Our bomb-disposal teams still walk up to suspect packages to move them. We want a wheeled, remote-controlled vehicle with a six-axis arm and gripper that lifts a package and carries it away while the operator stays back.

1. Volume: 100 vehicles a year.
2. Lifting: hold 10 kg in the gripper 1.2 m ahead of the nose and 1 m above the ground. Pick up the same load with the grip 100 mm above the ground, up to 0.9 m ahead of the nose.
3. Grip: take packages up to 180 mm wide, round ones included. A power failure must not drop the load.
4. Tools: our other tools have an ISO 9409-1-50-4-M6 face and must fit in place of the gripper.
5. Transport: at most 2.2 m long and 1.35 m wide without the arm, and at most 350 kg.
6. Ground: roads, yards and packed earth, without steps. Ground clearance at least 100 mm.
7. Driving: at least 6 km/h on the level, slopes to 12°, and a full turn between walls 9 m apart.
8. Steadiness: must not tip with 10 kg at full reach, ahead or to the side, on ground up to 5° out of level.
9. Endurance: four hours on one charge at an average draw of 800 W.
10. Control: by radio from 800 m. The operator must see ahead, behind and what the gripper is doing.
11. Safety: a stop button on the vehicle must take power from wheels and arm and hold both still, without relying on software. Loss of the radio link must also stop it.
12. Weather: outdoor use in rain and dust, from −10 to 45 °C.

## Design

**What 10 kg at arm's length does**

The load hangs far ahead of everything else, so I size the arm first. From shoulder to grip I need about 1.94 m: an 860 mm boom, 440 mm to the end of the forearm, 190 mm to the wrist's pitch axis, and 445 mm through tool flange and gripper to the pads. The arm itself weighs about 30 kg. Stretched level:

- Shoulder: (10 × 1.94 + 30 × 1.11) × 9.81 ≈ 517 N m.
- Elbow: (10 × 1.08 + 24 × 0.42) × 9.81 ≈ 205 N m.
- Wrist pitch, or roll with the wrist bent: about 55 N m.
- Turret foot: about 640 N m of tipping moment.

**Rotary drives in the shoulder and elbow**

A linear actuator is the cheap way to lift a boom. The shoulder must swing from −20° to 130°, and at 75° either side of its best position an actuator on a 100 mm lever keeps only 26 mm of it. At −20°, with the forearm level, it would have to push 497 / 0.026 ≈ 19 kN. The elbow's 180° range would take the lever to nothing. So every joint turns on a strain wave reducer, whose output bearing also carries the next link.

All six joints follow one pattern in four sizes: frameless motor, spring-applied brake, absolute encoder, and a servo drive in the cap. At 60% efficiency, and within the reducers' limits, they give:

| Joint | Needed | Available |
|---|---|---|
| Shoulder | 517 N m | 630 N m |
| Elbow | 205 N m | 216 N m |
| Roll, pitch | 55 N m | 67 N m |

The elbow has only 5% in hand, after another 0.8 N m for the gripper's sealed motor and drive, which weigh 0.1 kg more than open ones and sit 0.78 m out. Shoulder and elbow also run above their reducers' ratings at 2,000 rpm (402 and 137 N m). By the cube rule for bearings, life at their motors' 160 and 213 rpm is still 5.9 and 2.8 times the rated one, but it must be tested. The brakes hold 6 × 160 = 960 N m at the shoulder and 2 × 160 = 320 N m at the elbow, before friction.

The boom is a 101.6 × 50.8 × 3.2 mm tube in 6061 aluminium. Its section modulus is 24.4 cm³, so the full shoulder moment gives 21 MPa, against a yield of about 115 MPa beside a weld. Fatigue of the welds has still to be worked out. Its end plates are 15.9 mm thick, and their reducer seats are cut after welding.

**Steered front wheels under a closed skirt**

Skid steering would save the knuckles. At 350 kg, with 0.7 friction and a 1.23 m wheelbase, turning on the spot takes up to 1,480 N m, or 308 N m of wheel torque a side. One gearmotor a side, with 130 N m rated and 260 at its peak, could not do it, so four would be needed. I drive the rear wheels and steer the front ones with one linear actuator and a tie rod.

The rear track is 960 mm. Front wheels on that track would hit the skirt when steered, so theirs is 600 mm. A steered tyre still swings out past 400 mm from the centreline, where the main rails would be in its way. The front rails are therefore lapped outside the main ones.

The front axle rocks up to 4° either way against two rubber springs. They are stiff because the body leans on them when the arm reaches sideways. But a front wheel may lift on rough ground before the axle reaches its stops. That stays open: the springs' rate must be matched to the front axle's load.

**A frame for the arm, a skin for the weather**

A load-bearing shell would have to take the turret's 640 N m through its deck. Instead two deck beams 210 mm apart take it as a couple of about 3 kN and pass it down sloping legs to the cross tubes. The frame is mostly 2 mm steel tube, sawn and welded, with laser-cut brackets. At 100 a year this needs fixtures but no dies.

The skin is 4 mm ASA, thermoformed and routed, which asks for draft and large radii. Its M6 screws to the frame sit in 11 mm holes, so the panels can slide 2.5 mm each way as they warm and cool. Joint housings are turned. The small, awkward covers at wrist and gripper are printed in PA12.

**A grip that stays shut**

One right- and left-handed Tr10 × 2 screw moves both jaws, from 0 to 200 mm. Its thread locks itself, so the grip needs no brake. Each jaw presses with 300 N. Two rubber pads on each finger leave a gap in which a round package seats.

With the jaws one above the other, the lower finger takes about 400 N. The pads are 0.30 m from the drive screw, which puts 400 × 0.30 = 120 N m on the guide carriage, which is rated at 175 N m.

**Power, stopping and cables**

The 48 V, 80 Ah battery weighs 42 kg and sits low, ahead of the rear axle, where it balances the arm. Two stop buttons on the tail work a two-channel safety relay. It opens both contactors and cuts the supply of the arm and wheel brakes, so the springs close them. The control board can open the same contactors when the radio link fails, but the drives must then close the brakes; the firmware for this isn't in the model yet. The wheel brakes can be released by hand for recovery.

One hybrid cable carries power, brake supply and CAN from joint to joint, 9 mm thick to the forearm and 7 mm beyond, with a slack loop at each joint. It runs in conduit over the deck and shoulder. Each arm camera has its own coaxial lead beside it.

Wheel gearmotors, reducers, motors, brakes, encoders, drives, battery and radio are bought.

**Assembly and service**

The frame is welded and painted first. The running gear follows, then pans and electrics, while everything is open. The turret joint goes in before the skin. The stop circuit is tested once the tail, which carries its buttons, is on. The arm is then built outward from the turret, each joint having been assembled on the bench.

The battery lifts out by two handles through a 450 × 604 mm hatch, with 8 mm to spare at the tightest edge. At 42 kg, and reached from over the side, it is too heavy for two people, so a hoist lifts it by a sling through the handles, each rated for 50 kg. The lift through the hatch must be tried. Side doors open to the electrics. Two dots on each arm joint meet at its zero, for setting the encoder.

**Check against the brief**

1. Volume: the processes suit 100 a year.
2. Lifting: reach met; holding and lifting 10 kg to be tested. The grip reaches 1.38 m ahead of the nose at 1 m height, and about 1.03 m ahead near the ground. The elbow's margin is thin and rests on estimated masses, so the lift must be tried; if it fails, the elbow needs a larger joint.
3. Grip: met, 200 mm. The pads need a friction of only 98 / 600 = 0.16, and the thread's 4° lead is under its friction angle of about 6°, so the screw holds without power; shocks are to be tested.
4. Tool face: met, four M6 on 50 mm, a 31.5 mm recess and a 6 mm pin hole. The gripper's solid centring plug also closes the last joint's hollow shaft, so any other tool needs such a plug in the rain.
5. Transport: met. It is 2.0 m long and 1.20 m wide over the door latches. The mass budget is 270 kg, but the groups as drawn add up to about 302 kg, still under 350; to be weighed.
6. Clearance: 115 mm under the kingpin bolts on unloaded tyres; their squash, to be measured, must stay under 15 mm.
7. Driving:
   - Speed: met; 100 rpm on 400 mm tyres is 7.5 km/h.
   - Turning: met, about 7.7 m between walls.
   - Slope: at 350 kg, 12° with 5% rolling resistance needs 88 N m a wheel of the 130 available. With two driven wheels it also needs a friction of about 0.5, so wet or loose slopes are doubtful; to be tested, and if the wheels slip, the front ones need motors too.
8. Steadiness: to be tested. With the arm out sideways on 8°, I estimate 72 kg m tipping against 103 holding. Ahead, the body's weight has a longer lever, so the side governs. I limit full reach to 8° and 0.5 m/s.
9. Endurance: met by calculation with a warm battery; 3,840 Wh / 800 W = 4.8 h. Four hours take 83% of its capacity. At −10 °C, or aged, the battery gives less, so that is to be tested; if short, it needs a heater or more cells.
10. Control: the radio is rated for 1 km; range to be tested. Cameras look ahead, behind, along the boom and from the gripper: met. The operator's console is still to be designed.
11. Safety: the stop circuit works without software, and on 12° the rear brakes hold 2 × 8 × 30 = 480 N m against 143; this and the loss of radio are to be tested on every vehicle.
12. Weather: outside fittings and the drives in the body are sealed and the joints have O-rings. The gripper's printed hood alone would not keep rain out, so the motor under it has a shaft seal and IP65, and the drive is potted to IP67; to be tested. Heat in the closed joints at 45 °C and stiff grease at −10 °C aren't worked out yet.

design.py (build123d, millimetres) builds the pieces and their assembly, and ends with product, the parts list, where each made piece names the folder of its shop programs. Its other words: bodies: what moves as one, the first standing still; joins: how the copies of a body hold; joints: a tree, each at 0 in the pose drawn; stops: copies that meet at the end of a range; loops: pins that close a linkage; couples: gears, screws, belts and cables; rolls: how it runs on the floor; cables: drawn only; order: each copy with the way it comes from, and how far; show: about six seconds of the product at work; along: threaded on before the wire is fixed; bends: pressed aside as the other moves; yearly: how many are made in a year; spec: the ratings, loads, sizes and flows of such a product; drives: what moves each axis; tools: tool points with their payload. Part 1 of 5:

FILE: design.py
import functools
import math
from collections import defaultdict
from dataclasses import dataclass

from build123d import *


def sin(degrees):
    return math.sin(math.radians(degrees))


def cos(degrees):
    return math.cos(math.radians(degrees))


def tan(degrees):
    return math.tan(math.radians(degrees))


def ring(d, count, start=0):
    """Points on a bolt circle."""
    return [(d / 2 * cos(start + 360 * k / count), d / 2 * sin(start + 360 * k / count)) for k in range(count)]


def corners(x, y):
    return [(a, b) for a in (-x, x) for b in (-y, y)]


# ================================================================ SIZES
SIDES = (-1, 1)  # right, left
THIN_SHEET, SHEET, THICK_SHEET, THIN_PLATE, PLATE, THICK_PLATE, BOOM_PLATE = 1.9, 3.04, 4.76, 6.35, 9.53, 12.7, 15.88  # stock gauges
CLEAR = {3: 3.4, 4: 4.5, 5: 5.5, 6: 6.6, 8: 9, 10: 11}  # clearance holes
PITCH = {3: 0.5, 4: 0.7, 5: 0.8, 6: 1, 8: 1.25, 10: 1.5}
COUNTERBORE = {3: 5.8, 4: 7.5, 5: 9.5, 6: 11, 8: 15}
CLINCH_HOLE = {3: 4.2, 4: 5.4, 6: 8.7}
RIVET_NUT_HOLE, RIVET_NUT_SINK, RIVET_NUT_HEAD = {4: 6, 6: 9}, {4: 8, 6: 11}, 1.5
LARGE_WASHER, SEALING_WASHER = {4: (4.3, 12, 1), 6: (6.4, 18, 1.6)}, {3: (3.2, 7, 0.5), 4: (4.3, 9, 0.8), 6: (6.4, 12, 1.6)}  # bore, outside, thickness
FITTING_HOLE, GROMMET_HOLE, PANEL_HOLE = 22.5, 25, 8  # 22 mm panel cut-out of IEC 60947-5-1
GLAND_HOLE, SMALL_GLAND_HOLE = 25.2, 12.3  # M25 and M12 entries of EN 62444
SKIN_HOLE, COVER_HOLE = 11, 7.5  # wide enough for ASA to grow against metal from -20 to 60 C
PRINT_WALL = 2.5
WITNESS_D, WITNESS_DEPTH = 2.5, 1.5  # a dot on each link of an arm joint; the two meet at its zero

# ---------------------------------------------------------------- shell
NOSE_X, TAIL_X, HALF_WIDTH = 1020, -980, 580
SKIRT_Z, BELT_Z, DECK_Z = 215, 470, 750
SKIN = 4
SIDE_LEAN, SHOULDER_LEAN, TAIL_LEAN = 3, 31, 29
BONNET_SLOPE, BONNET_SWEEP, BONNET_TOP_X, BONNET_RIDGE = 31, 9, 612, 55
WING_SLOPE = math.degrees(math.atan(tan(BONNET_SLOPE) / cos(BONNET_SWEEP)))
BELT_Y = HALF_WIDTH - (BELT_Z - SKIRT_Z) * tan(SIDE_LEAN)
CREASE_R, RIDGE_R, SCOOP_R, SCOOP_RIM_R = 30, 200, 22, 13
REAR_SEAM_X, FRONT_SEAM_X, SEAM_RAKE = -575, 402, 16
DOOR_LOW_Z, DOOR_TOP_Z = 257, 690
SEAM, DOOR_GAP, NOSE_DIP, FORM_FLOOR = 3, 8, 7, -160
# Facets of the left half: a point, heading, lean, and the radius of the corner ahead of the facet.
FRONT = ((NOSE_X + 20, 0, BELT_Z), 11, -3, 1100)
FLANK = ((0, HALF_WIDTH, SKIRT_Z), 90, SIDE_LEAN, 110)
BACK = ((TAIL_X, 0, SKIRT_Z), 180, SIDE_LEAN, 70)
BROW = ((NOSE_X + 20, 0, BELT_Z), 11, 33, 900)
CHEEK = ((850, BELT_Y - 8, BELT_Z), 76, 42, 110)
SHOULDER = ((0, BELT_Y, BELT_Z), 90, SHOULDER_LEAN, 200)
TAIL_SLOPE = ((TAIL_X + 13, 0, BELT_Z), 180, TAIL_LEAN, 70)
RIDGE = ((BONNET_TOP_X, 0, DECK_Z), 0, 90 - BONNET_SLOPE)
BONNET = ((BONNET_TOP_X, BONNET_RIDGE, DECK_Z), BONNET_SWEEP, 90 - WING_SLOPE)
CHIN = ((NOSE_X + 7, 0, 225), 11, -35)
# The scoop in each door: floor, rear ramp, arch, brow, front ramp.
SCOOP = [((0, 497, 545), 88.5, 19), ((-545, BELT_Y, BELT_Z), 52, SIDE_LEAN), ((-520, BELT_Y, 452), 62, -35), ((-250, 513, 558), 90, -42), ((440, 516, 545), 112, 30)]
# Places on a facet: along it and up it, from its point.
LAMP_AT, BEACON_AT, FRONT_CAMERA_AT = (445, -58), (0, -232), (0, -115)
NOSE_PULL, TAIL_PULL = 21, 21  # rise of the ways in which nose and tail leave their forming tools
VENT_W, VENTS = 10, [((145, -390), 180), ((130, -52), 150)]  # place on the ridge's plane and length of each slit
BONNET_SCREW_AT = (275, -115)
STOP_BUTTON_AT, RESET_AT, REAR_CAMERA_AT, ISOLATOR_AT = (240, 190), (120, 100), (0, 220), (0, 100)
CHARGE_SOCKET_AT = (785, 195)
LATCH_AT, LATCH_REACH, LATCH_PLAY = (-25, 68), 50, 0.5
HINGE_X, HINGE_HOLE, HINGE_AXIS, HINGE_LEAF = (-400, 310), 18, 8, 7
HINGE_UP = (DOOR_TOP_Z + SEAM / 2 - BELT_Z) / cos(SHOULDER_LEAN)
BACKING_X, BACKING_Y, BUFFER_AT, BUFFER_D, BUFFER_H = (-120, 120), (6, 46), (48, 36), 20, 20  # from a hinge's pin
BUFFER_EDGE = (BUFFER_AT[1] - BUFFER_D / 2, BUFFER_H - HINGE_AXIS)
DOOR_SWING = 180 - math.degrees(math.atan2(*BUFFER_EDGE[::-1]) - math.asin(HINGE_AXIS / math.hypot(*BUFFER_EDGE)))  # past centre, where its weight keeps it on the buffers
SKIRT_SCREW_UP = 18
TAIL_SCREW_X, SILL_SCREW_X, NOSE_SCREW_X = (-880,), (-385, -60, 330), (425, 790)
TAIL_TOP_X, HATCH_SCREW_X, DECK_SCREW_X = (-740, -630), (-500, -295, -90), (200, 470)
ANTENNA_X, ANTENNA_Y = (-765, 510), 359
HATCH_X, HATCH_OPENING, HATCH_LAP, HATCH_SCREW_Y = -295, (450, 604), (32, 44), 110
HATCH_RAIL_X = [HATCH_X + s * (HATCH_OPENING[0] + HATCH_LAP[0]) / 2 for s in SIDES]
GASKET_T, HATCH_GAP = 2.4, LARGE_WASHER[6][2]  # washers stop the squeeze of the foam at a third
DECK_GLAND_AT, TURRET_HOLE, SEAL_T = (10, -270), 204, 3

# ---------------------------------------------------------------- frame
BEAM_W, BEAM_H, STRUT_W, TUBE_WALL, TUBE_R = 38.1, 63.5, 25.4, 2, 4
POST_WALL, POST_R, VENT_HOLE = 3, 5, 6
RAIL_Y, RAIL_Z = 400, 275
RAIL_TOP = RAIL_Z + BEAM_H
TURRET_X, PEDESTAL_SPAN, BAY = 230, 210, 335
PEDESTAL_SIZE, PEDESTAL_SCREW_Y, CRUSH_SLEEVE_D = (250, 240), 85, 18
STOP_R, STOP_H, STOP_BUFFER, STOP_BUFFER_Z = 205, 60, (25, 20), 46  # the turret's overrun stop
END_CROSS_X = 876
BAY_X = [TURRET_X - PEDESTAL_SPAN / 2 - k * BAY for k in (2, 1, 0)]
TRESTLE_X = (BAY_X[0], BAY_X[2], TURRET_X + PEDESTAL_SPAN / 2)
CROSS_X = (-END_CROSS_X, *BAY_X, TRESTLE_X[2])
RAIL_X = (-900, TRESTLE_X[2] + BEAM_W / 2)
FRONT_RAIL_X, FRONT_RAIL_Y = (BAY_X[2], END_CROSS_X + 24), RAIL_Y + BEAM_W  # lapped outside the rails, to give the steered wheels room
CROSS_LENGTH = 2 * RAIL_Y - BEAM_W
SPINE_LENGTH = END_CROSS_X - TRESTLE_X[2] - BEAM_W
TOP_RAIL_Y, TOP_RAIL_X = 330, (-790, 545)
TOP_RAIL_Z = DECK_Z - SKIN - BEAM_W
DECK_BEAM_LENGTH = 710
LEG_LEAN, LEG_FOOT_Y = 36, 352
LEG_RISE = TOP_RAIL_Z - BEAM_H - RAIL_TOP
LEG_LENGTH = LEG_RISE / cos(LEG_LEAN)
BRACKET_W, BRACKET_R, BEND_R = 40, 5, 4
SKIRT_INSIDE = HALF_WIDTH - SKIN / cos(SIDE_LEAN)
OUTRIGGER_LINE = [(SKIRT_INSIDE - 5 * tan(SIDE_LEAN), SKIRT_Z + 5), (SKIRT_INSIDE - (RAIL_Z - SKIRT_Z) * tan(SIDE_LEAN), RAIL_Z), (RAIL_Y - 10, RAIL_Z)]
TAB_DROP = TOP_RAIL_Z - (DECK_Z + BONNET_SCREW_AT[1] * sin(WING_SLOPE) - SKIN * cos(WING_SLOPE))
BONNET_TAB_LINE = [(14 * cos(WING_SLOPE), -14 * sin(WING_SLOPE)), (-TAB_DROP / tan(WING_SLOPE), TAB_DROP), (-170, TAB_DROP)]
BUMPER_D, BUMPER_R, BUMPER_X, BUMPER_Y, BUMPER_Z = 19.05, 40, 996, 240, 135
TOW_EYE_Y, TOW_EYE_AT, TOW_HOLE = 340, (-52, -72), 30
GUARD_T, GUARD_R, FRONT_GUARD_Y, REAR_GUARD_LENGTH = 1.21, 2, (175, 415), 430
FRONT_GUARD_LINE = [(130 * sin(60), 400 + 130 * cos(60)), (0, 400), (0, 165)]
REAR_GUARD_LINE = [(-15, 0), (10, 0), (10, 92), (120, 92)]
PAN_LENGTH, PAN_WIDTH, PAN_DEPTH, PAN_Z = BAY - BEAM_W - 2 * RIVET_NUT_HEAD, 660, 148, 185
PAN_LINE = [(-PAN_LENGTH / 2, PAN_DEPTH), (-PAN_LENGTH / 2, 0), (PAN_LENGTH / 2, 0), (PAN_LENGTH / 2, PAN_DEPTH)]
PAN_SCREW_Y, TRAY_SCREW_Y = (-285, 285), 240
TRAY_LENGTH, TRAY_WIDTH, TRAY_LIP = BAY + 30, 560, 25
TRAY_LINE = [(-TRAY_WIDTH / 2, TRAY_LIP), (-TRAY_WIDTH / 2, 0), (TRAY_WIDTH / 2, 0), (TRAY_WIDTH / 2, TRAY_LIP)]

# ---------------------------------------------------------------- running gear; z runs inboard from the middle of a wheel
TYRE_D, TYRE_W, BEAD_D, RIM_W = 400, 100, 202, 62  # 4.00-8 tyre and its rim
REAR_AXLE_X, REAR_TRACK = -635, 960
FRONT_AXLE_X, FRONT_TRACK = 595, 600
RIM_LINE = [(33, 0), (BEAD_D / 2, 0), (BEAD_D / 2, RIM_W / 2), (BEAD_D / 2 + 12, RIM_W / 2 + 2)]
RIM_T, RIM_R, WHEEL_PCD, RIM_BOLTS, WHEEL_HOLE, VALVE_HOLE, VALVE_Z = 2.66, 4, 110, ring(172, 8, 22.5), 8.5, 10, 14
HUB_D, HUB_T, AXLE_STUB, AXLE_COLLAR, AXLE_D, AXLE_DRIVE_D = 132, 7.94, 28, 33, 25, 22
WHEEL_BEARING, BEARING_Z = (25, 52, 15), (15, 70)
CARRIER_Z, CARRIER_D, CARRIER_FLANGE, CARRIER_FLANGE_T, CARRIER_PCD, NUT_ROOM = (13, 82), 64, 100, 14, 82, 46
AXLE_END, AXLE_DRIVE_END, AXLE_KEY, AXLE_KEY_Z = 94, 150, (6, 45), 123
BEARING_PILOT = BEARING_Z[1] + WHEEL_BEARING[2] - CARRIER_Z[1] + 0.3
GEARMOTOR_Z, GEARMOTOR_PCD = CARRIER_Z[1] + THICK_PLATE, 145
AXLE_TIE_X, AXLE_TIE_LENGTH = 87, REAR_TRACK - 2 * GEARMOTOR_Z  # a tube each side of the gearmotors joins the two axle plates
HUB_BEARING_Z, HUB_FLANGE_Z, HUB_SQUARE, HUB_CORNER_D = (-16, 19), 17, 62, 78  # front hub
HUB_Z, HUB_SEAT = (HUB_BEARING_Z[0], HUB_BEARING_Z[1] + WHEEL_BEARING[2]), WHEEL_BEARING[1] - 0.02  # N7
SPINDLE_END = HUB_Z[0] - 10
FRONT_BRAKE_D, FRONT_BRAKE_Z, FRONT_DISC_D, FRONT_DISC_Z, FRONT_BRAKE_SCREWS = 168, (20, 52), 138, (24, 31), corners(40, 30)
KNUCKLE_T, KNUCKLE_R, KNUCKLE_H, KNUCKLE_W, KNUCKLE_REACH = 7.94, 10, 130, 104, 38
KNUCKLE_LINE = [(-36, -KNUCKLE_H / 2), (KNUCKLE_REACH, -KNUCKLE_H / 2), (KNUCKLE_REACH, KNUCKLE_H / 2), (-36, KNUCKLE_H / 2)]
KNUCKLE_GAP = KNUCKLE_H - 2 * KNUCKLE_T
KINGPIN_Y = FRONT_TRACK / 2 - FRONT_BRAKE_Z[1] - KNUCKLE_REACH
KINGPIN_BUSH, BUSH_FLANGE = (16, 22, 16), 3
BOSS_LENGTH, KINGPIN_HOLE = 107.6, 10.2
TIE_PIN = (-20, 120)  # on both arms of the knuckle, which aim at the middle of the rear axle
# M10 rod end of ISO 12240-4, series K
ROD_END_D = 10  # bore in the ball (H7)
ROD_END_TH = 10  # thread
ROD_END_PITCH = 1.5  # thread pitch
ROD_END_B = 14  # ball width
ROD_END_C = 10.5  # eye width
ROD_END_HEAD = 28  # eye diameter
ROD_END_BALL = 19.05  # ball diameter
ROD_END_H = 48  # ball's centre to the end of the stud
ROD_END_TL = 29  # thread length
ROD_END_REACH, JAM_NUT = 30, (16, 5)
TIE_LENGTH, TIE_FLATS, TIE_SPACER = 2 * (KINGPIN_Y + TIE_PIN[0] - ROD_END_REACH), 15.875, 15
RAM_LENGTH, PIN_LENGTH, STEER_STROKE = 270, 16.25, 47
AXLE_TOP = (TYRE_D + BEAM_H) / 2
RAM_POST = (KNUCKLE_GAP - BEAM_H + PIN_LENGTH - ROD_END_B) / 2
# The front axle rocks on a pivot against two rubber springs, until it meets a post
PIVOT_Z, BOLSTER_LENGTH, AXLE_SPRING, AXLE_SPRING_Y, AXLE_POST, AXLE_POST_Y = AXLE_TOP + BEAM_W / 2, 145, (50, 45), 138, 39, 43
POST_EDGE = (AXLE_POST_Y + BEAM_W / 2, PIVOT_Z - RAIL_Z + AXLE_POST)
AXLE_ROCK = math.degrees(math.asin(BEAM_W / 2 / math.hypot(*POST_EDGE)) - math.atan2(*POST_EDGE[::-1]))

# ---------------------------------------------------------------- electrics
BATTERY_SIZE, BATTERY_SCREWS = (268, 520, 220), corners(90, 277)[:3] + [(50, 277)]  # the odd screw lets it in one way round only
BATTERY_PLUG, BATTERY_PLUG_X, BATTERY_HANDLE, BATTERY_HANDLE_Y = (36, 56, 22), 100, (150, 50), 200
# Case length, width and height, the places of the copies, and the terminals in a row on top.
POWER_UNITS = {"Traction drive": ((150, 95, 55), [(0, -245), (0, 245)], ("motor", "-", "+", "CAN out", "CAN in", "brake supply", "front brake")),
               "Contactor": ((56, 56, 62), [(-70, -50), (-70, 40)], ("in", "coil", "mirror", "out")),
               "Branch fuse": ((50, 26, 28), [(-70, -125), (60, 22)], ("in", "out")),
               "Bus block": ((110, 40, 30), [(-60, 130)], ("-", "+", "right", "left", "steering", "arm")),
               "Converter": ((100, 110, 45), [(60, -70)], ("+", "-", "24 V")),
               "Precharge resistor": ((50, 22, 18), [(60, 60)], ("out", "in"))}
CONTROL_UNITS = {"Main fuse": ((70, 32, 35), [(-95, 250)], ("in", "out")),
                 "Charge fuse": ((50, 26, 28), [(5, 250)], ("in", "out")),
                 "Charge diode": ((50, 30, 22), [(95, 250)], ("cathode", "anode")),
                 "Computer": ((170, 120, 55), [(-46, 165)], ("rear camera", "radio", "board", "supply", "inertial", "boom camera", "gripper camera", "front camera")),
                 "Junction box": ((70, 50, 35), [(98, 205)], ("CAN", "brakes", "+", "-", "arm")),
                 "Radio": ((110, 70, 30), [(-78, 62)], ("right", "left", "computer")),
                 "Inertial unit": ((45, 40, 22), [(105, 125)], ("computer", "left", "right")),
                 "Fuse block": ((100, 50, 35), [(70, 60)], ("computer", "relay", "board", "in")),
                 "Safety relay": ((140, 60, 60), [(-62, -25)], ("buttons", "reset", "mirror 1", "mirror 2", "right", "left", "arm", "coils", "supply")),
                 "Steering drive": ((60, 45, 25), [(85, -20)], ("CAN", "-", "+", "motor"))}
ALL_UNITS, TERMINAL_H = POWER_UNITS | CONTROL_UNITS, 8
FOOT_T, FOOT_REACH = 3, 8
BOARD_SIZE, BOARD_SCREWS, BOARD_AT, STANDOFF = (120, 80, 1.6), corners(55, 35), (0, -170), 12
BOARD_BOX, BOX_WALL, BOX_SCREWS, BOX_BOSS, GLAND_PITCH = (200, 156, 34), 6, corners(93, 71), 8, 23
BOARD_PLUGS = {name: (-40 + 16 * k, -32) for k, name in enumerate(("supply", "stop loop", "coil 1", "coil 2", "lamps", "beacon"))}
BOARD_PLUGS |= {name: (-36 + 24 * k, 32) for k, name in enumerate(("computer", "traction", "steering", "arm"))}
BOARD_GLANDS = {name: (x * GLAND_PITCH / 16 if y < 0 else x, math.copysign(BOARD_BOX[1] / 2, y)) for name, (x, y) in BOARD_PLUGS.items()}
CONDUIT, ARM_CABLE, WRIST_CABLE, CAMERA_CABLE, CABLE_SLOT = 28, 9, 7, 3, 10
CABLE_TIE_HOLES = ring(WRIST_CABLE + 1, 2)
# Slack loops of the arm's cable, each in the frame of the link before its joint.
DECK_LOOP = [(-130, -280, 70), (-280, -285, 20), (-500, -270, 20), (-500, 0, 20), (-260, 0, 20)]
SHOULDER_ARCH = [(-290, -40, 320), (-20, -70, 465), (220, -100, 525)]
ROLL_LOOP, PITCH_LOOP, TURN_LOOP = [(330, 90, -100), (400, 190, 40)], [(135, -125, 30), (30, -150, 65)], [(-60, -120, -70), (50, -125, -25)]


# ---------------------------------------------------------------- arm joints
PILOT, CAP_FLOOR, CAP_LAP, SOCKET_X, TIE_ANGLE = 3, 5, 7, 22, 40
SOCKET_THREAD, SOCKET_Z, PLUG_THREAD, PLUG_D, PLUG_OUTLET, PLUG_LENGTH = 14, (3, 10), 15, 18.7, (20, 14), 40
ENCODER_H, ENCODER_SCREWS, DRIVE_H, DRIVE_SCREWS = 8, ring(22, 2), 12, ring(26, 2, 90)
DRIVE_SOCKETS = {"encoder": -9, "winding": 0, "brake": 9}
BRAKE_PILOT, BRAKE_RECESS, SHAFT_TIP, MAGNET_D, MAGNET_SINK, ENCODER_D, ENCODER_GAP = 2, (16, 2), 8, 6, 1.5, 29, 2.5


@dataclass(frozen=True)
class Joint:
    """One size of rotary joint. The reducer's flange seats on z = 0, its output looks up, and the motor hangs below."""
    name: str
    size: int
    ratio: int
    flange_d: float
    flange_t: float
    flange_bolts: tuple  # circle, count, thread
    body_d: float
    body_depth: float
    out_d: float
    out_z: float
    out_bolts: tuple
    shaft_d: float
    bore: float
    in_d: float
    in_z: float
    in_bolts: tuple
    stator_d: float
    stack: float
    winding: float
    rim: float
    gap_d: float
    rotor_bore: float
    hub_length: float
    bearing: tuple  # bore, outside, width
    brake_d: float
    brake_length: float
    brake_bore: float
    brake_bolts: tuple
    key: tuple  # width, length
    seat_t: float
    neck_d: float
    case_d: float
    cap: str
    cap_d: float
    cap_bore: float
    tie_r: float
    tie_thread: int
    lead_d: float

    @property
    def rotor_z(self):
        return self.in_z - self.hub_length + 0.5

    @property
    def in_grip(self):
        return min(self.hub_length, 31)

    @property
    def stack_z(self):
        return self.rotor_z + 2

    @property
    def floor_z(self):
        return self.stack_z - self.winding - 4

    @property
    def back_z(self):
        return self.floor_z - 11

    @property
    def brake_z(self):
        return self.back_z + BRAKE_PILOT

    @property
    def key_z(self):
        return self.brake_z - 5 - self.key[1] / 2

    @property
    def tail_z(self):
        return self.brake_z - self.brake_length

    @property
    def end_z(self):
        return self.tail_z - 32

    @property
    def lead_hole(self):
        return self.lead_d + 0.5

    @property
    def ties(self):
        return corners(self.tie_r * cos(TIE_ANGLE), self.tie_r * sin(TIE_ANGLE))


BASE = Joint("Base", 45, 160, flange_d=195, flange_t=16, flange_bolts=(180, 18, 6), body_d=160, body_depth=44, out_d=134, out_z=32, out_bolts=(100, 12, 8),
             shaft_d=62, bore=52, in_d=70, in_z=-52, in_bolts=(61, 6, 4), stator_d=115, stack=50, winding=6.5, rim=2, gap_d=87, rotor_bore=72, hub_length=56,
             bearing=(17, 30, 7), brake_d=84, brake_length=42, brake_bore=14, brake_bolts=(72, 3, 5), key=(5, 16),
             seat_t=8, neck_d=168, case_d=124, cap="Base cap", cap_d=124, cap_bore=118, tie_r=51, tie_thread=4, lead_d=4)
ELBOW = Joint("Elbow", 32, 160, flange_d=147, flange_t=11, flange_bolts=(132, 12, 5), body_d=115, body_depth=32.5, out_d=97, out_z=25, out_bolts=(72, 12, 5),
              shaft_d=44, bore=36, in_d=54, in_z=-39.5, in_bolts=(45, 6, 4), stator_d=85, stack=23, winding=5.5, rim=1.5, gap_d=63, rotor_bore=51, hub_length=31,
              bearing=(12, 24, 6), brake_d=58, brake_length=32, brake_bore=10, brake_bolts=(49, 3, 4), key=(3, 12),
              seat_t=6, neck_d=121, case_d=93, cap="Elbow cap", cap_d=93, cap_bore=87, tie_r=36, tie_thread=4, lead_d=4)
WRIST = Joint("Wrist", 25, 160, flange_d=115, flange_t=9, flange_bolts=(102, 12, 4), body_d=90, body_depth=27.5, out_d=76, out_z=21, out_bolts=(57, 12, 4),
              shaft_d=35, bore=29, in_d=42, in_z=-33.5, in_bolts=(35.5, 6, 3), stator_d=70, stack=10, winding=5, rim=1, gap_d=51, rotor_bore=40, hub_length=16,
              bearing=(10, 22, 6), brake_d=46, brake_length=28, brake_bore=8, brake_bolts=(39, 3, 3), key=(2, 8),
              seat_t=5, neck_d=94, case_d=77, cap="Wrist cap", cap_d=67, cap_bore=62, tie_r=25.5, tie_thread=3, lead_d=3)
HAND = Joint("Hand", 17, 120, flange_d=84, flange_t=7, flange_bolts=(74, 12, 3), body_d=64, body_depth=28.5, out_d=54, out_z=20, out_bolts=(40, 12, 3),
             shaft_d=24, bore=19, in_d=32, in_z=-35.5, in_bolts=(25.5, 6, 3), stator_d=60, stack=10, winding=4.5, rim=1, gap_d=43, rotor_bore=33, hub_length=16,
             bearing=(10, 19, 5), brake_d=46, brake_length=28, brake_bore=8, brake_bolts=(39, 3, 3), key=(2, 8),
             seat_t=4, neck_d=68, case_d=66, cap="Wrist cap", cap_d=67, cap_bore=62, tie_r=25.5, tie_thread=3, lead_d=3)
JOINT_SIZES = (BASE, ELBOW, WRIST, HAND)
SHAFT_ROOM, SEAL_CORD, SEAL_GROOVE, SEAL_CHAMFER = 4, 1.5, (2, 1.15), 2.1

# ---------------------------------------------------------------- arm links and their pose
BOOM_ANGLE, ELBOW_ANGLE, ROLL_ANGLE, PITCH_ANGLE, TURN_ANGLE, JAW_OPENING = 16, -75, 143, 15, 110, 100
SHOULDER_AT, TURRET_W, TURRET_FOOT, TURRET_BACK, TURRET_HEAD_R = (235, 381), 174, (-145, 150), 280, 103
TURRET_INSIDE, TURRET_FLOOR, WELD_LAND = TURRET_W - 2 * PLATE, THICK_PLATE - PILOT, 5
SERVICE_AT, SERVICE_HOLE, SERVICE_D, SERVICE_H, SERVICE_PCD = (0, 255), 110, 150, 18, 130
STOP_TONGUE = (STOP_R + 17, 30, 13)  # reach, and half widths at root and tip; it meets a buffer 2.5 degrees past the range
FOOT_BAR, FOOT_BAR_SCREWS, TURRET_DRAINS = (260, 19.05), (-110, -40, 40, 110), corners(120, 45)
FOOT_BAR_Y = (TURRET_INSIDE - FOOT_BAR[1]) / 2
TURRET_GLAND_Z, CHEEK_GLAND_AT, LID_SCREWS = (60, 215), (90, 300), (30, 190, 350)
BOOM_LENGTH, BOOM_ROOT_R, BOOM_HEAD_R = 860, 97, 73
BOOM_TUBE, BOOM_TUBE_X, ALLOY_WALL = (101.6, 50.8), (68, 806), 3.175
BOOM_FLOOR = BOOM_PLATE - PILOT
BOOM_TOP = BOOM_FLOOR + BOOM_TUBE[1]
ROOT_PLATE, HEAD_PLATE, TONGUE_W = (80, 230), (56, 190), 80  # radius, length
COVER_T, COVER_RIM, COVER_EDGE_R, COVER_FACET = 3, 12, 16, (62, 13)
BOOM_SCREWS, BOOM_CLIPS = [(120, 0), (440, 0), (760, 0)], [(595, 20), (645, 20)]
CLIP_EYE, CLIP_LEGS = (16, 9.2), 2.4
POST_X, POST_GLAND, POST_CAMERA = 440, (112, 38), (150, 168)
POST_LINE, POST_BEND_R = [(0, 58), (0, 0), (175, 0)], 7
BARREL_LENGTH, BARREL_FLOOR, BARREL_BORE, COPE_PLAY = 101.6, 10, 141, 0.1
FOREARM_W, FOREARM_LENGTH, COLLAR_LENGTH, COLLAR_D = 88.9, 440, 36, 132
COLLAR_X = FOREARM_LENGTH - WRIST.out_z - WRIST.seat_t
FOREARM_X = (math.sqrt((ELBOW.flange_d / 2) ** 2 - (FOREARM_W / 2 - ALLOY_WALL) ** 2), COLLAR_X - COLLAR_LENGTH)
FOREARM_GROMMET_X, SHROUD_SCREWS = (125, 190), [(252, -22), (252, 22)]
PLUG_WINDOW, PLUG_WINDOW_R, PLUG_WINDOW_X, FOREARM_DRAIN_X = (64, 56), 16, 294, FOREARM_X[1] - 10  # under the shrouds, over the roll joint's plugs
ROLL_SHROUD_X = (242, 433)
ROLL_SHROUD = [(215, FOREARM_W, 0.4), (262, FOREARM_W, 0.4), (298, 122, 20), (375, 148, 42), (460, 131, 37.5)]  # along the forearm, inside width, corner
WRIST_LENGTH, PITCH_OFFSET, TURN_SEAT = 190, 52, 56
CHEEK_X = PITCH_OFFSET + WRIST.out_z + WRIST.seat_t
WRIST_SHROUD = [(-PILOT, 71), (40, 76), (88, 64)]  # height, half width
WRIST_SHROUD_SCREWS, PITCH_COVER_SCREWS = (32, 70), (110, 150)
PITCH_LEAD_X = PITCH_OFFSET + WRIST.out_z - WRIST.end_z + PLUG_OUTLET[1]
CABLE_TIE_REACH, PITCH_TIE_Z, JAW_TIE_Y = PLATE + DRIVE_H / 2, 110, 44  # strain relief of the moving cables
PITCH_COVER_X, PITCH_COVER_Z = (66, PITCH_LEAD_X + CABLE_TIE_REACH), (100, 252)
HAND_RING_X = TURN_SEAT - HAND.seat_t - PLATE
FLANGE_D, FLANGE_H, FLANGE_PCD, FLANGE_RECESS, FLANGE_GRIP = 63, 17, 50, 31.5, 6.3  # ISO 9409-1-50-4-M6
DOWEL = (6, 16)
DOWEL_SEAT = DOWEL[0] - 0.02
FLANGE_SCREWS = [p for k, p in enumerate(ring(*HAND.out_bolts[:2])) if k % 3]

# ---------------------------------------------------------------- gripper; z runs toward the finger tips, the jaws along y
JAW_TRAVEL, GRIPPER_W = 100, 56
PAD_T, PAD_SIZE, PAD_PITCH = 6, (46, 18), 52  # a round load lies in the gap between a finger's two pads
GRIPPER_CAMERA_X, CAMERA_EAR = 52, 20
GUIDE_W, GUIDE_H, GUIDE_SINK, GUIDE_SCREW_Y = 15, 13, 5.3, range(-150, 151, 60)  # profile rail of ISO 12090-1, size 15
CARRIAGE, CARRIAGE_SCREWS = (34, 64.4, 28), corners(13, 13)
BLOCK_L, BLOCK_H, NUT_D = 44, 36, 16
BLOCK_Z = PLATE + CARRIAGE[2]
LEAD_SCREW_Z = BLOCK_Z + BLOCK_H / 2
BLOCK_Y = PAD_T + THICK_PLATE + BLOCK_L / 2  # behind the pad's face
GRIPPER_HALF = JAW_TRAVEL + BLOCK_Y + CARRIAGE[1] / 2
FINGER_LENGTH, FINGER_TIP_W, FINGER_SCREWS, NUT_SCREWS = 335, 50, corners(21, 11), ring(25, 2, 90)
FINGER_WINDOWS, FINGER_WINDOW = (85, 130, 175, 220), (28, 30)
GEAR_TEETH, GEAR_W, GEAR_HUB, JOURNAL_D, LEAD = 50, 6, (18, 14), 8, 2  # module 1
JAW_BEARING, JAW_MOTOR_PCD, JAW_MOTOR_BOSS = (8, 22, 7), 28, 22
JAW_BEARING_SEAT = JAW_BEARING[1] - 0.02  # N7
WING_X, WING_Y, JAW_DRIVE_AT, HOOD_SCREW_Y = -72, 36, (-50, 70), (55, 145)
END_SCREW_X, GEAR_COVER_SCREWS = (-18, 18), [(-58, 19), (0, 19)]
GEAR_COVER_H, SPIGOT_D, JAW_SHAFT_HOLE, MOTOR_SHAFT_HOLE, BASE_SINK = 19, 28, 18, 10.5, 4
BRICK = (230, JAW_OPENING, 80)


# ================================================================ FEATURES
UP = (Align.CENTER, Align.CENTER, Align.MIN)
DOWN = (Align.CENTER, Align.CENTER, Align.MAX)
CUT = Mode.SUBTRACT
FLIP = Rot(180, 0, 0)


def level(z):
    return Plane.XY.offset(z)


def disc(d, z0, z1, mode=Mode.ADD, at=((0, 0),)):
    """A round step or bore between two heights."""
    with Locations(*[(x, y, min(z0, z1)) for x, y in at]):
        Cylinder(d / 2, abs(z1 - z0), align=UP, mode=mode)


def slab(x, y, z, mode=Mode.ADD):
    """A box between two values of x, of y and of z."""
    with Locations((min(x), min(y), min(z))):
        Box(abs(x[1] - x[0]), abs(y[1] - y[0]), abs(z[1] - z[0]), align=(Align.MIN,) * 3, mode=mode)


def drill(face, points, d, depth):
    """Holes that go in from a plane."""
    with Locations(*[face.location * Pos(*p) for p in points]):
        Cylinder(d / 2, depth, align=DOWN, mode=CUT)


def tap_blind(face, points, d, depth):
    drill(face, points, d, depth)
    drill(face, points, d - PITCH[d], depth + 3 * PITCH[d])


def sunk_holes(face, points, thread, depth):
    """For rivet nuts whose heads lie flush with the face."""
    with Locations(*[face.location * Pos(*p) for p in points]):
        Cylinder(RIVET_NUT_HOLE[thread] / 2, depth, align=DOWN, mode=CUT)
        sunk_head(thread, CUT)


def sunk_head(thread, mode=Mode.ADD):
    hole, head = RIVET_NUT_HOLE[thread] / 2, RIVET_NUT_SINK[thread] / 2
    Cone(hole, head, head - hole, align=DOWN, mode=mode)


def witness(radius, angle, z, centre=(0, 0)):
    """A zero mark in a rim."""
    drill(Plane((centre[0] + radius * cos(angle), centre[1] + radius * sin(angle), z), z_dir=(cos(angle), sin(angle), 0)), [(0, 0)], WITNESS_D, WITNESS_DEPTH)


def break_rims(builder, size, *rims):
    """Chamfers the circles given as (diameter, height)."""
    circles = builder.edges().filter_by(GeomType.CIRCLE)
    chamfer([e for e in circles if any(abs(2 * e.radius - d) < 1e-3 and abs(e.arc_center.Z - z) < 1e-3 for d, z in rims)], size)


def output_seat(j, thickness):
    """Pilot, screw holes and shaft hole of a plate that lies on a reducer's output at z = 0."""
    disc(j.out_d + 0.04, -PILOT, 0, CUT)
    disc(j.shaft_d + SHAFT_ROOM, 0, thickness, CUT)
    disc(CLEAR[j.out_bolts[2]], 0, thickness, CUT, ring(*j.out_bolts[:2]))


def outline(points, plane=Plane.XY):
    return plane * Face(Wire.make_polygon(points))


def rounded_outline(points, radii):
    face = outline(points)
    for point, radius in zip(points, radii):
        if radius:
            face = face.fillet_2d(radius, [face.vertices().sort_by_distance((*point, 0))[0]])
    return face


def bent_section(line, t, radii):
    """A strip of thickness t on the left of a line in XZ, with an inside radius at each bend."""
    points = [Vector(*p) for p in line]
    ways = [(b - a).normalized() for a, b in zip(points, points[1:])]
    lefts = [Vector(-w.Y, w.X) for w in ways]
    far = [p + (a + b) * (t / (1 + a.dot(b))) for p, a, b in zip(points, lefts[:1] + lefts, lefts + lefts[-1:])]
    turns_left = [a.cross(b).Z > 0 for a, b in zip(ways, ways[1:])]
    near_r = [0, *(r + t * left for r, left in zip(radii, turns_left)), 0]
    far_r = [0, *(r + t * (not left) for r, left in zip(radii, turns_left)), 0]
    return Plane.XZ * rounded_outline([(p.X, p.Y) for p in points + far[::-1]], near_r + far_r[::-1])


def tangent(point, centre, radius, side):
    """Where a line from point touches a circle, on its left (1) or right (-1)."""
    dx, dy = point[0] - centre[0], point[1] - centre[1]
    angle = math.degrees(math.atan2(dy, dx) - side * math.acos(radius / math.hypot(dx, dy)))
    return centre[0] + radius * cos(angle), centre[1] + radius * sin(angle)


def link_outline(r0, r1, length):
    """Two circles on the x axis and their tangents."""
    angle = math.degrees(math.acos((r0 - r1) / length))
    (x0, y0), (x1, y1) = (r0 * cos(angle), r0 * sin(angle)), (length + r1 * cos(angle), r1 * sin(angle))
    with BuildSketch() as sketch:
        with BuildLine():
            ThreePointArc((x0, y0), (-r0, 0), (x0, -y0))
            Line((x0, -y0), (x1, -y1))
            ThreePointArc((x1, -y1), (length + r1, 0), (x1, y1))
            Line((x1, y1), (x0, y0))
        make_face()
    return sketch.face()


def box_tube(w, h, x0, x1, wall=TUBE_WALL, r=TUBE_R):
    """A length of rectangular tube along x."""
    with BuildSketch(Plane.YZ.offset(x0), mode=Mode.PRIVATE) as section:
        if r:
            RectangleRounded(w, h, r)
            RectangleRounded(w - 2 * wall, h - 2 * wall, r - wall, mode=CUT)
        else:
            Rectangle(w, h)
            Rectangle(w - 2 * wall, h - 2 * wall, mode=CUT)
    extrude(section.sketch, x1 - x0)


# ================================================================ SHELL
def facet(row, side=1, at=(0, 0)):
    """The plane of a facet on one side, with its origin moved to a place on it."""
    (x, y, z), heading, lean = row[0], side * row[1], row[2]
    plane = Plane((x, side * y, z), x_dir=(-sin(heading), cos(heading), 0), z_dir=(cos(heading) * cos(lean), sin(heading) * cos(lean), sin(lean)))
    return Plane(plane.location * Pos(side * at[0], at[1]))


def crease(part, first, second):
    """The edges that lie in both planes."""
    return [e for e in part.edges() if all(abs((e @ t - p.origin).dot(p.z_dir)) < 1e-3 for p in (first, second) for t in (0, 1))]


def sharp_edges(part):
    normals = defaultdict(list)
    for face in part.faces():
        for edge in face.edges():
            normals[edge].append(face.normal_at(edge @ 0.5))
    return [edge for edge, n in normals.items() if len(n) == 2 and n[0].dot(n[1]) < 0.999]


def hull(planes, blends, inset, low=FORM_FLOOR, high=800):
    """What lies behind all planes, with blends (plane, plane, radius); inset moves the whole skin inward."""
    planes = [p.offset(-inset) for p in planes]
    with BuildPart() as block:
        slab((-1600, 1600), (-1000, 1000), (low, high))
        for plane in planes:
            split(bisect_by=plane, keep=Keep.BOTTOM)
        for radius in sorted({r for _, _, r in blends}, reverse=True):
            fillet([e for a, b, r in blends if r == radius for e in crease(block.part, planes[a], planes[b])], radius - inset)
    return block.part


def band(rows, inset, low):
    """A closed band of facets, from the nose round the left side to the tail and back."""
    planes = [facet(r, 1) for r in rows] + [facet(r, -1) for r in rows[-2::-1]]
    radii = [r[3] for r in rows + rows[:0:-1]]
    return hull(planes, [(k - 1, k, r) for k, r in enumerate(radii)], inset, low)


def all_pairs(count, radius):
    return [(a, b, radius) for a in range(count) for b in range(a)]


def bonnet_form(inset):
    """All that lies under the deck and the cambered bonnet."""
    ridge, deck = facet(RIDGE).offset(-inset), level(DECK_Z - inset)
    camber = ridge.z_dir.get_angle(facet(BONNET).z_dir)
    edge = BONNET_RIDGE - inset * tan(camber / 2)
    half = [(edge, 0), (900, (edge - 900) * tan(camber)), (900, -2000)]
    section = rounded_outline(half + [(-y, z) for y, z in half[::-1]], [RIDGE_R - inset, 0, 0, 0, 0, RIDGE_R - inset])
    with BuildPart() as form:
        extrude(Plane(ridge.origin, x_dir=ridge.x_dir, z_dir=-ridge.y_dir) * section, 2000, both=True)
        split(bisect_by=deck, keep=Keep.BOTTOM)
        fillet([e for e in crease(form.part, deck, deck) if (e @ 0.5).X > 0], 2 * CREASE_R - inset)
    return form.part


@functools.cache
def body_form(inset):
    """The whole body as one solid, less inset all round."""
    skirt, upper = band([FRONT, FLANK, BACK], inset, FORM_FLOOR), band([BROW, CHEEK, SHOULDER, TAIL_SLOPE], inset, FORM_FLOOR - 10)
    top = bonnet_form(inset)
    chin = hull([facet(CHIN, 1), facet(CHIN, -1)], [(0, 1, FRONT[3])], inset, low=FORM_FLOOR - 50)
    with BuildPart() as form:
        add(skirt)
        for limit in (upper, top, chin):
            add(limit, mode=Mode.INTERSECT)
        fillet([e for e in sharp_edges(form.part) if (e @ 0.5).Z > FORM_FLOOR + 1], CREASE_R - inset)
    return form.part


@functools.cache
def door_form(inset):
    """The left flank with its scoop."""
    scoop = hull([-facet(r) for r in SCOOP], all_pairs(len(SCOOP), SCOOP_R), -inset, low=200, high=700)
    flank = hull([facet(FLANK), facet(SHOULDER)], [(0, 1, CREASE_R)], inset, low=60)
    with BuildPart() as form:
        add(flank)
        add(scoop, mode=CUT)
        fillet([e for e in sharp_edges(form.part) if abs((e @ 0.5).X) < 900 and 150 < (e @ 0.5).Z < 700], SCOOP_RIM_R - inset)
    return form.part


def seam_x(z):
    return FRONT_SEAM_X + (z - DOOR_LOW_Z) * tan(SEAM_RAKE)


def between_seams(low, high, gap):
    return [(REAR_SEAM_X + SEAM, low), (seam_x(low) - gap, low), (seam_x(high) - gap, high), (REAR_SEAM_X + SEAM, high)]


def skin_panel(form, side_view):
    """The part of the skin that lies inside an outline seen from the side."""
    outer, inner = form(0), form(SKIN)
    extrude(outline(side_view, Plane.XZ), 700, both=True)
    add(outer, mode=Mode.INTERSECT)
    add(inner, mode=CUT)


def pierce(planes, d):
    with Locations(*[p.location for p in planes]):
        Cylinder(d / 2, 4 * SKIN, mode=CUT)


def skirt_screws(xs, sides=SIDES):
    return [facet(FLANK, s, (-x, SKIRT_SCREW_UP)) for s in sides for x in xs]


def on_deck(xs, y):
    return [Plane((x, s * y, DECK_Z)) for s in SIDES for x in xs]


def hatch_screws():
    return on_deck(HATCH_SCREW_X, TOP_RAIL_Y) + on_deck(HATCH_RAIL_X, HATCH_SCREW_Y)


def leaf_holes(leaf):
    """Of the deck's leaf (1) or the door's (-1)."""
    return [(s * HINGE_HOLE, leaf * HINGE_HOLE) for s in SIDES]


def by_hinges(side, points):
    return [Plane(facet(SHOULDER, side, (-x, HINGE_UP)).location * Pos(*p)) for x in HINGE_X for p in points]


def bonnet_vents():
    return [facet(RIDGE, s, at) * SlotOverall(length, VENT_W).face() for s in SIDES for at, length in VENTS]


def make_nose():
    heel, vents = seam_x(SKIRT_Z), bonnet_vents()
    with BuildPart() as nose:
        skin_panel(body_form, [(heel, SKIRT_Z), (heel + 700, SKIRT_Z - 700 * tan(NOSE_DIP)), (heel + 700, 800), (seam_x(800), 800)])
        pierce([facet(FRONT, s, LAMP_AT) for s in SIDES] + [facet(RIDGE, 1, BEACON_AT), facet(RIDGE, 1, FRONT_CAMERA_AT)], FITTING_HOLE)
        pierce(skirt_screws(NOSE_SCREW_X) + [facet(BONNET, s, BONNET_SCREW_AT) for s in SIDES], SKIN_HOLE)
        extrude(vents, 6 * SKIN, both=True, mode=CUT)
    return nose.part


def make_tail():
    with BuildPart() as tail:
        skin_panel(body_form, [(TAIL_X - 100, SKIRT_Z), (REAR_SEAM_X, SKIRT_Z), (REAR_SEAM_X, 800), (TAIL_X - 100, 800)])
        pierce([facet(TAIL_SLOPE, s, STOP_BUTTON_AT) for s in SIDES] + [facet(TAIL_SLOPE, 1, at) for at in (RESET_AT, REAR_CAMERA_AT, ISOLATOR_AT)], FITTING_HOLE)
        pierce([facet(SHOULDER, -1, CHARGE_SOCKET_AT)] + on_deck(ANTENNA_X[:1], ANTENNA_Y), FITTING_HOLE)
        pierce(on_deck(TAIL_TOP_X, TOP_RAIL_Y) + skirt_screws(TAIL_SCREW_X), SKIN_HOLE)
    return tail.part


def make_deck():
    with BuildPart() as deck:
        skin_panel(body_form, between_seams(DOOR_TOP_Z + SEAM, 800, SEAM))
        split(bisect_by=Plane.YZ.offset(seam_x(DECK_Z - 2 * SKIN) - SEAM), keep=Keep.BOTTOM)
        with BuildSketch(level(DECK_Z)):
            with Locations((HATCH_X, 0)):
                RectangleRounded(*HATCH_OPENING, 20)
            with Locations((TURRET_X, 0)):
                Circle(TURRET_HOLE / 2)
            with Locations((TURRET_X - STOP_R, 0)):
                RectangleRounded(BEAM_W + 10, BEAM_W + 10, 6)
            with Locations(DECK_GLAND_AT):
                Circle(GLAND_HOLE / 2)
        extrude(amount=2 * SKIN, both=True, mode=CUT)
        pierce(on_deck(ANTENNA_X[1:], ANTENNA_Y), FITTING_HOLE)
        pierce(hatch_screws() + on_deck(DECK_SCREW_X, TOP_RAIL_Y), SKIN_HOLE)
        pierce([p for s in SIDES for p in by_hinges(s, leaf_holes(1) + [BUFFER_AT])], PANEL_HOLE)
    return deck.part


@functools.cache
def make_left_door():
    with BuildPart() as door:
        skin_panel(door_form, between_seams(DOOR_LOW_Z, DOOR_TOP_Z, DOOR_GAP))
        pierce([facet(FLANK, 1, LATCH_AT)], FITTING_HOLE)
        pierce(by_hinges(1, leaf_holes(-1)), PANEL_HOLE)
    return door.part


def make_right_door():
    left = make_left_door()
    with BuildPart() as door:
        add(left)
        mirror(about=Plane.XZ, mode=Mode.REPLACE)
    return door.part


def make_sill():
    top = DOOR_LOW_Z - DOOR_GAP
    with BuildPart() as sill:
        extrude(outline([(x, (z - SKIRT_Z) / cos(SIDE_LEAN)) for x, z in between_seams(SKIRT_Z, top, SEAM)]), THICK_SHEET)
        disc(PANEL_HOLE, 0, THICK_SHEET, CUT, [(x, SKIRT_SCREW_UP) for x in SILL_SCREW_X])
    return sill.part


def make_hinge_backing():
    with BuildPart() as plate:
        slab(BACKING_X, BACKING_Y, (0, THIN_PLATE))
        fillet(plate.edges().filter_by(Axis.Z), 8)
        disc(6, 0, THIN_PLATE, CUT, leaf_holes(1) + [BUFFER_AT])
    return plate.part


def hatch_plate(thickness, hole, window):
    with BuildPart() as hatch:
        with BuildSketch():
            RectangleRounded(HATCH_OPENING[0] + 2 * HATCH_LAP[0], HATCH_OPENING[1] + 2 * HATCH_LAP[1], 30)
            if window:
                RectangleRounded(*HATCH_OPENING, 20, mode=CUT)
        extrude(amount=thickness)
        disc(hole, 0, thickness, CUT, [(p.origin.X - HATCH_X, p.origin.Y) for p in hatch_screws()])
    return hatch.part


def make_hatch():
    return hatch_plate(SHEET, PANEL_HOLE, window=False)


def make_hatch_gasket():
    return hatch_plate(GASKET_T, LARGE_WASHER[6][1] + 1, window=True)


def make_turret_seal():
    """Lies on the deck, stretched round the turret's reducer and the stop block."""
    with BuildPart() as seal:
        extrude(Rot(0, 0, 180) * link_outline(TURRET_HOLE / 2 + 14, BEAM_W + 4, STOP_R), SEAL_T, dir=(0, 0, 1))
        disc(BASE.body_d - 1, 0, SEAL_T, CUT)
        with Locations((-STOP_R, 0)):
            Box(BEAM_W - 0.5, BEAM_W - 0.5, SEAL_T, align=UP, mode=CUT)
    return seal.part


# ================================================================ FRAME
def plain_beam(x0, x1):
    with BuildPart() as beam:
        box_tube(BEAM_W, BEAM_H, x0, x1)
    return beam.part


def vented_beam(length):
    with BuildPart() as beam:
        box_tube(BEAM_W, BEAM_H, -length / 2, length / 2)
        disc(VENT_HOLE, -BEAM_H, 0, CUT)
    return beam.part


def make_rail():
    return plain_beam(*RAIL_X)


def make_front_rail():
    return plain_beam(*FRONT_RAIL_X)


def make_front_cross_tube():
    return vented_beam(2 * FRONT_RAIL_Y - BEAM_W)


def make_axle_tie():
    return vented_beam(AXLE_TIE_LENGTH)


def make_deck_beam():
    with BuildPart() as beam:
        box_tube(BEAM_W, BEAM_H, -DECK_BEAM_LENGTH / 2, DECK_BEAM_LENGTH / 2)
        disc(CRUSH_SLEEVE_D, -BEAM_H, BEAM_H, CUT, ring(2 * PEDESTAL_SCREW_Y, 2))
    return beam.part


def make_crush_sleeve():
    return sleeve(CRUSH_SLEEVE_D - 0.2, CLEAR[10], BEAM_H)


def make_spine():
    return vented_beam(SPINE_LENGTH)


def make_bolster():
    with BuildPart() as bolster:
        box_tube(BEAM_W, BEAM_H, BEAM_W / 2, BEAM_W / 2 + BOLSTER_LENGTH)
        disc(CLEAR[10], -BEAM_H, 0, CUT, [(AXLE_SPRING_Y, 0)])
    return bolster.part


def make_pivot_cheek():
    """Saddles the spine from below; the pivot is at the origin."""
    floor, half, slot = RAIL_Z - PIVOT_Z, BEAM_W / 2 + 16, BEAM_W / 2 + 0.1
    side = [(16, -18), (half, floor), (half, floor + 55), (slot, floor + 55), (slot, floor)]
    with BuildPart() as cheek:
        extrude(rounded_outline(side + [(-x, y) for x, y in side[::-1]], [10, 10, 5, 0, 0, 0, 0, 5, 10, 10]), KNUCKLE_T)
        disc(KINGPIN_HOLE, 0, KNUCKLE_T, CUT)
    return cheek.part


def make_axle_post():
    with BuildPart() as post:
        box_tube(BEAM_W, BEAM_W, -AXLE_POST / 2, AXLE_POST / 2, wall=POST_WALL, r=POST_R)
    return post.part


def make_axle_beam():
    return vented_beam(2 * KINGPIN_Y - BEAM_W)


def make_cross_tube():
    with BuildPart() as tube:
        box_tube(BEAM_W, BEAM_H, -CROSS_LENGTH / 2, CROSS_LENGTH / 2)
        drill(Plane.XZ.offset(BEAM_W / 2), [(y, 0) for y in PAN_SCREW_Y], RIVET_NUT_HOLE[6], BEAM_W)
        disc(RIVET_NUT_HOLE[6], 0, BEAM_H, CUT, ring(2 * TRAY_SCREW_Y, 2))
        disc(RIVET_NUT_HOLE[6], -BEAM_H, 0, CUT)  # drain
    return tube.part


def make_trestle_leg():
    with BuildPart() as leg:
        box_tube(BEAM_W, STRUT_W, -LEG_LENGTH, LEG_LENGTH)
        for s in SIDES:
            split(bisect_by=Plane((s * LEG_LENGTH / 2, 0, 0), z_dir=(s * cos(LEG_LEAN), 0, s * sin(LEG_LEAN))), keep=Keep.BOTTOM)
        disc(VENT_HOLE, -STRUT_W, 0, CUT)
    return leg.part


def make_top_rail():
    with BuildPart() as rail:
        box_tube(STRUT_W, BEAM_W, *TOP_RAIL_X)
        sunk_holes(level(BEAM_W / 2), [(x, 0) for x in TAIL_TOP_X + HATCH_SCREW_X + DECK_SCREW_X], 6, BEAM_W / 2)
    return rail.part


def make_hatch_rail():
    half = TOP_RAIL_Y - STRUT_W / 2
    with BuildPart() as rail:
        box_tube(STRUT_W, BEAM_W, -half, half)
        sunk_holes(level(BEAM_W / 2), ring(2 * HATCH_SCREW_Y, 2), 6, BEAM_W / 2)
    return rail.part


def make_pedestal_plate():
    x, y = (size / 2 for size in PEDESTAL_SIZE)
    side = [(x, y), (-x, y), (-STOP_R - 28, 30)]
    with BuildPart() as plate:
        extrude(rounded_outline(side + [(a, -b) for a, b in side[::-1]], [10] * 6), THICK_PLATE)
        disc(BASE.neck_d, 0, THICK_PLATE, CUT)
        break_rims(plate, 0.5, (BASE.neck_d, THICK_PLATE))
        disc(BASE.flange_bolts[2], 0, THICK_PLATE, CUT, ring(*BASE.flange_bolts[:2]))
        disc(CLEAR[10], 0, THICK_PLATE, CUT, corners(PEDESTAL_SPAN / 2, PEDESTAL_SCREW_Y))
    return plate.part


def make_stop_block():
    with BuildPart() as block:
        Box(BEAM_W, BEAM_W, STOP_H, align=UP)
        for s in SIDES:
            tap_blind(Plane((0, s * BEAM_W / 2, STOP_BUFFER_Z), z_dir=(0, s, 0)), [(0, 0)], 6, 12)
        drill(level(STOP_H), [(BEAM_W / 2 - 4, 0)], WITNESS_D, WITNESS_DEPTH)
    return block.part


def make_axle_plate():
    top, half = RAIL_Z - TYRE_D / 2, AXLE_TIE_X + BEAM_W / 2 + 6
    with BuildPart() as plate:
        extrude(rounded_outline([(-half, -40), (-70, -68), (70, -68), (half, -40), (half, top), (-half, top)], [8, 15, 15, 8, 0, 0]), THICK_PLATE)
        disc(NUT_ROOM, 0, THICK_PLATE, CUT)
        disc(WHEEL_BEARING[1] + 0.04, 0, BEARING_PILOT, CUT)
        break_rims(plate, 0.5, (WHEEL_BEARING[1] + 0.04, 0))
        disc(CLEAR[8], 0, THICK_PLATE, CUT, ring(CARRIER_PCD, 4, 45))
        drill(level(THICK_PLATE), ring(CARRIER_PCD, 4, 45), COUNTERBORE[8], 8.4)
        disc(CLEAR[8], 0, THICK_PLATE, CUT, ring(GEARMOTOR_PCD, 4, 45))
    return plate.part

def make_kingpin_boss():
    with BuildPart() as boss:
        Box(BEAM_W, BEAM_W, BOSS_LENGTH)
        Hole(KINGPIN_BUSH[1] / 2)
        break_rims(boss, 0.5, *[(KINGPIN_BUSH[1], s * BOSS_LENGTH / 2) for s in SIDES])
    return boss.part


def make_actuator_lug():
    """Lies across the top of the axle beam."""
    reach = TIE_PIN[1] + BEAM_W / 2 - TUBE_R
    with BuildPart() as lug:
        extrude(rounded_outline([(-14, -14), (reach, -14), (reach, 28), (reach - 50, 28), (-14, 14)], [10, 3, 3, 20, 10]), THICK_PLATE)
        disc(8, 0, THICK_PLATE, CUT)
    return lug.part


def make_tow_eye():
    """Hooks round the lower rear corner of the last cross tube; x runs forward from the tube's middle and y up from its underside."""
    (x, y), r, back = TOW_EYE_AT, TOW_HOLE / 2 + 13, -BEAM_W / 2
    plan = [(x - r, y - r), (x + r, y - r), (BEAM_W / 2, 0), (back, 0), (back, BEAM_H - TUBE_R), (back - 14, BEAM_H - TUBE_R), (x - r, y + 10)]
    with BuildPart() as eye:
        extrude(rounded_outline(plan, [22, 22, 0, 0, 0, 5, 22]), THIN_PLATE)
        disc(TOW_HOLE, 0, THIN_PLATE, CUT, [TOW_EYE_AT])
    return eye.part


def make_front_mudguard():
    with BuildPart() as guard:
        extrude(bent_section(FRONT_GUARD_LINE, GUARD_T, [GUARD_R]), (FRONT_GUARD_Y[1] - FRONT_GUARD_Y[0]) / 2, both=True)
    return guard.part


def make_rear_mudguard():
    with BuildPart() as guard:
        extrude(bent_section(REAR_GUARD_LINE, GUARD_T, [GUARD_R] * 2), REAR_GUARD_LENGTH / 2, both=True)
    return guard.part


def make_outrigger():
    with BuildPart() as bracket:
        extrude(bent_section(OUTRIGGER_LINE, THICK_SHEET, [BRACKET_R]), BRACKET_W / 2, both=True)
        drill(Plane(Rot(0, 0, -90) * skirt_screws([0], [1])[0].location), [(0, 0)], CLINCH_HOLE[6], 3 * SKIN)
    return bracket.part


def make_bonnet_tab():
    with BuildPart() as tab:
        extrude(bent_section(BONNET_TAB_LINE, THICK_SHEET, [BRACKET_R]), BRACKET_W / 2, both=True)
        pierce([Plane(Rot(0, WING_SLOPE, 0))], CLINCH_HOLE[6])
    return tab.part


def make_bumper_bar():
    half = [(END_CROSS_X, RAIL_Z), (END_CROSS_X, BUMPER_Z), (BUMPER_X, BUMPER_Z)]
    with BuildPart() as bar:
        with BuildLine() as path:
            FilletPolyline(*[(x, -BUMPER_Y, z) for x, z in half], *[(x, BUMPER_Y, z) for x, z in half[::-1]], radius=BUMPER_R)
        with BuildSketch(Plane((END_CROSS_X, -BUMPER_Y, RAIL_Z))):
            Circle(BUMPER_D / 2)
            Circle(BUMPER_D / 2 - TUBE_WALL, mode=CUT)
        sweep(path=path.line)
    return bar.part


def unit_feet(units):
    return [(x + s * (size[0] / 2 + FOOT_REACH), y) for size, places, _ in units.values() for x, y in places for s in SIDES]


def pan(nuts, thread):
    with BuildPart() as tub:
        extrude(bent_section(PAN_LINE, SHEET, [BEND_R] * 2), PAN_WIDTH / 2, both=True)
        drill(Plane.YZ.offset(PAN_LENGTH / 2), [(y, RAIL_Z + BEAM_H / 2 - PAN_Z) for y in PAN_SCREW_Y], PANEL_HOLE, PAN_LENGTH)
        disc(CLINCH_HOLE[thread], 0, SHEET, CUT, nuts)
        disc(VENT_HOLE, 0, SHEET, CUT, ring(PAN_WIDTH - 40, 2, 90))  # drains
    return tub.part


def make_battery_pan():
    return pan(BATTERY_SCREWS, 6)


def make_power_pan():
    return pan(unit_feet(POWER_UNITS), 4)


def make_pan_end():
    half = PAN_LENGTH / 2 - SHEET
    with BuildPart() as end:
        extrude(rounded_outline([(-half, SHEET), (half, SHEET), (half, PAN_DEPTH), (-half, PAN_DEPTH)], [BEND_R, BEND_R, 0, 0]), SHEET)
    return end.part


def round_board(points):
    """From the board's own axes to the tray's; the board lies across the vehicle."""
    return [(BOARD_AT[0] - y, BOARD_AT[1] + x) for x, y in points]


def tray_nuts():
    return unit_feet(CONTROL_UNITS) + round_board(BOX_SCREWS)


def make_control_tray():
    across = Plane(Pos(0, 0, SHEET) * Rot(0, 0, -90))
    with BuildPart() as tray:
        extrude(bent_section(TRAY_LINE, SHEET, [BEND_R] * 2), TRAY_LENGTH / 2, both=True)
        drill(across, corners(BAY / 2, TRAY_SCREW_Y), PANEL_HOLE, SHEET)
        drill(across, tray_nuts(), CLINCH_HOLE[4], SHEET)
        drill(across, round_board(BOARD_SCREWS), CLINCH_HOLE[3], SHEET)
    return tray.part


def make_control_board():
    with BuildPart() as board:
        Box(*BOARD_SIZE, align=UP)
        disc(3.2, 0, BOARD_SIZE[2], CUT, BOARD_SCREWS)
    return board.part


def box_ring(height):
    length, width, _ = BOARD_BOX
    with BuildSketch(mode=Mode.PRIVATE) as plan:
        RectangleRounded(length, width, 7)
        RectangleRounded(length - 2 * BOX_WALL, width - 2 * BOX_WALL, 26, mode=CUT)
    extrude(plan.sketch, height)


def box_glands():
    return [Plane((x, y, BOARD_BOX[2] / 2), x_dir=(0, 0, 1), z_dir=(0, y, 0)) for x, y in BOARD_GLANDS.values()]


def make_board_box():
    """Four walls, sealed to the tray below and to the cover above; the bosses stop the squeeze of the gaskets at a third."""
    low, high = -HATCH_GAP, BOARD_BOX[2] + HATCH_GAP
    with BuildPart() as box:
        box_ring(BOARD_BOX[2])
        disc(BOX_BOSS, low, high, at=BOX_SCREWS)
        disc(CLEAR[4], low, high, CUT, BOX_SCREWS)
        for wall in box_glands():
            drill(wall, [(0, 0)], SMALL_GLAND_HOLE, BOX_WALL)
    return box.part
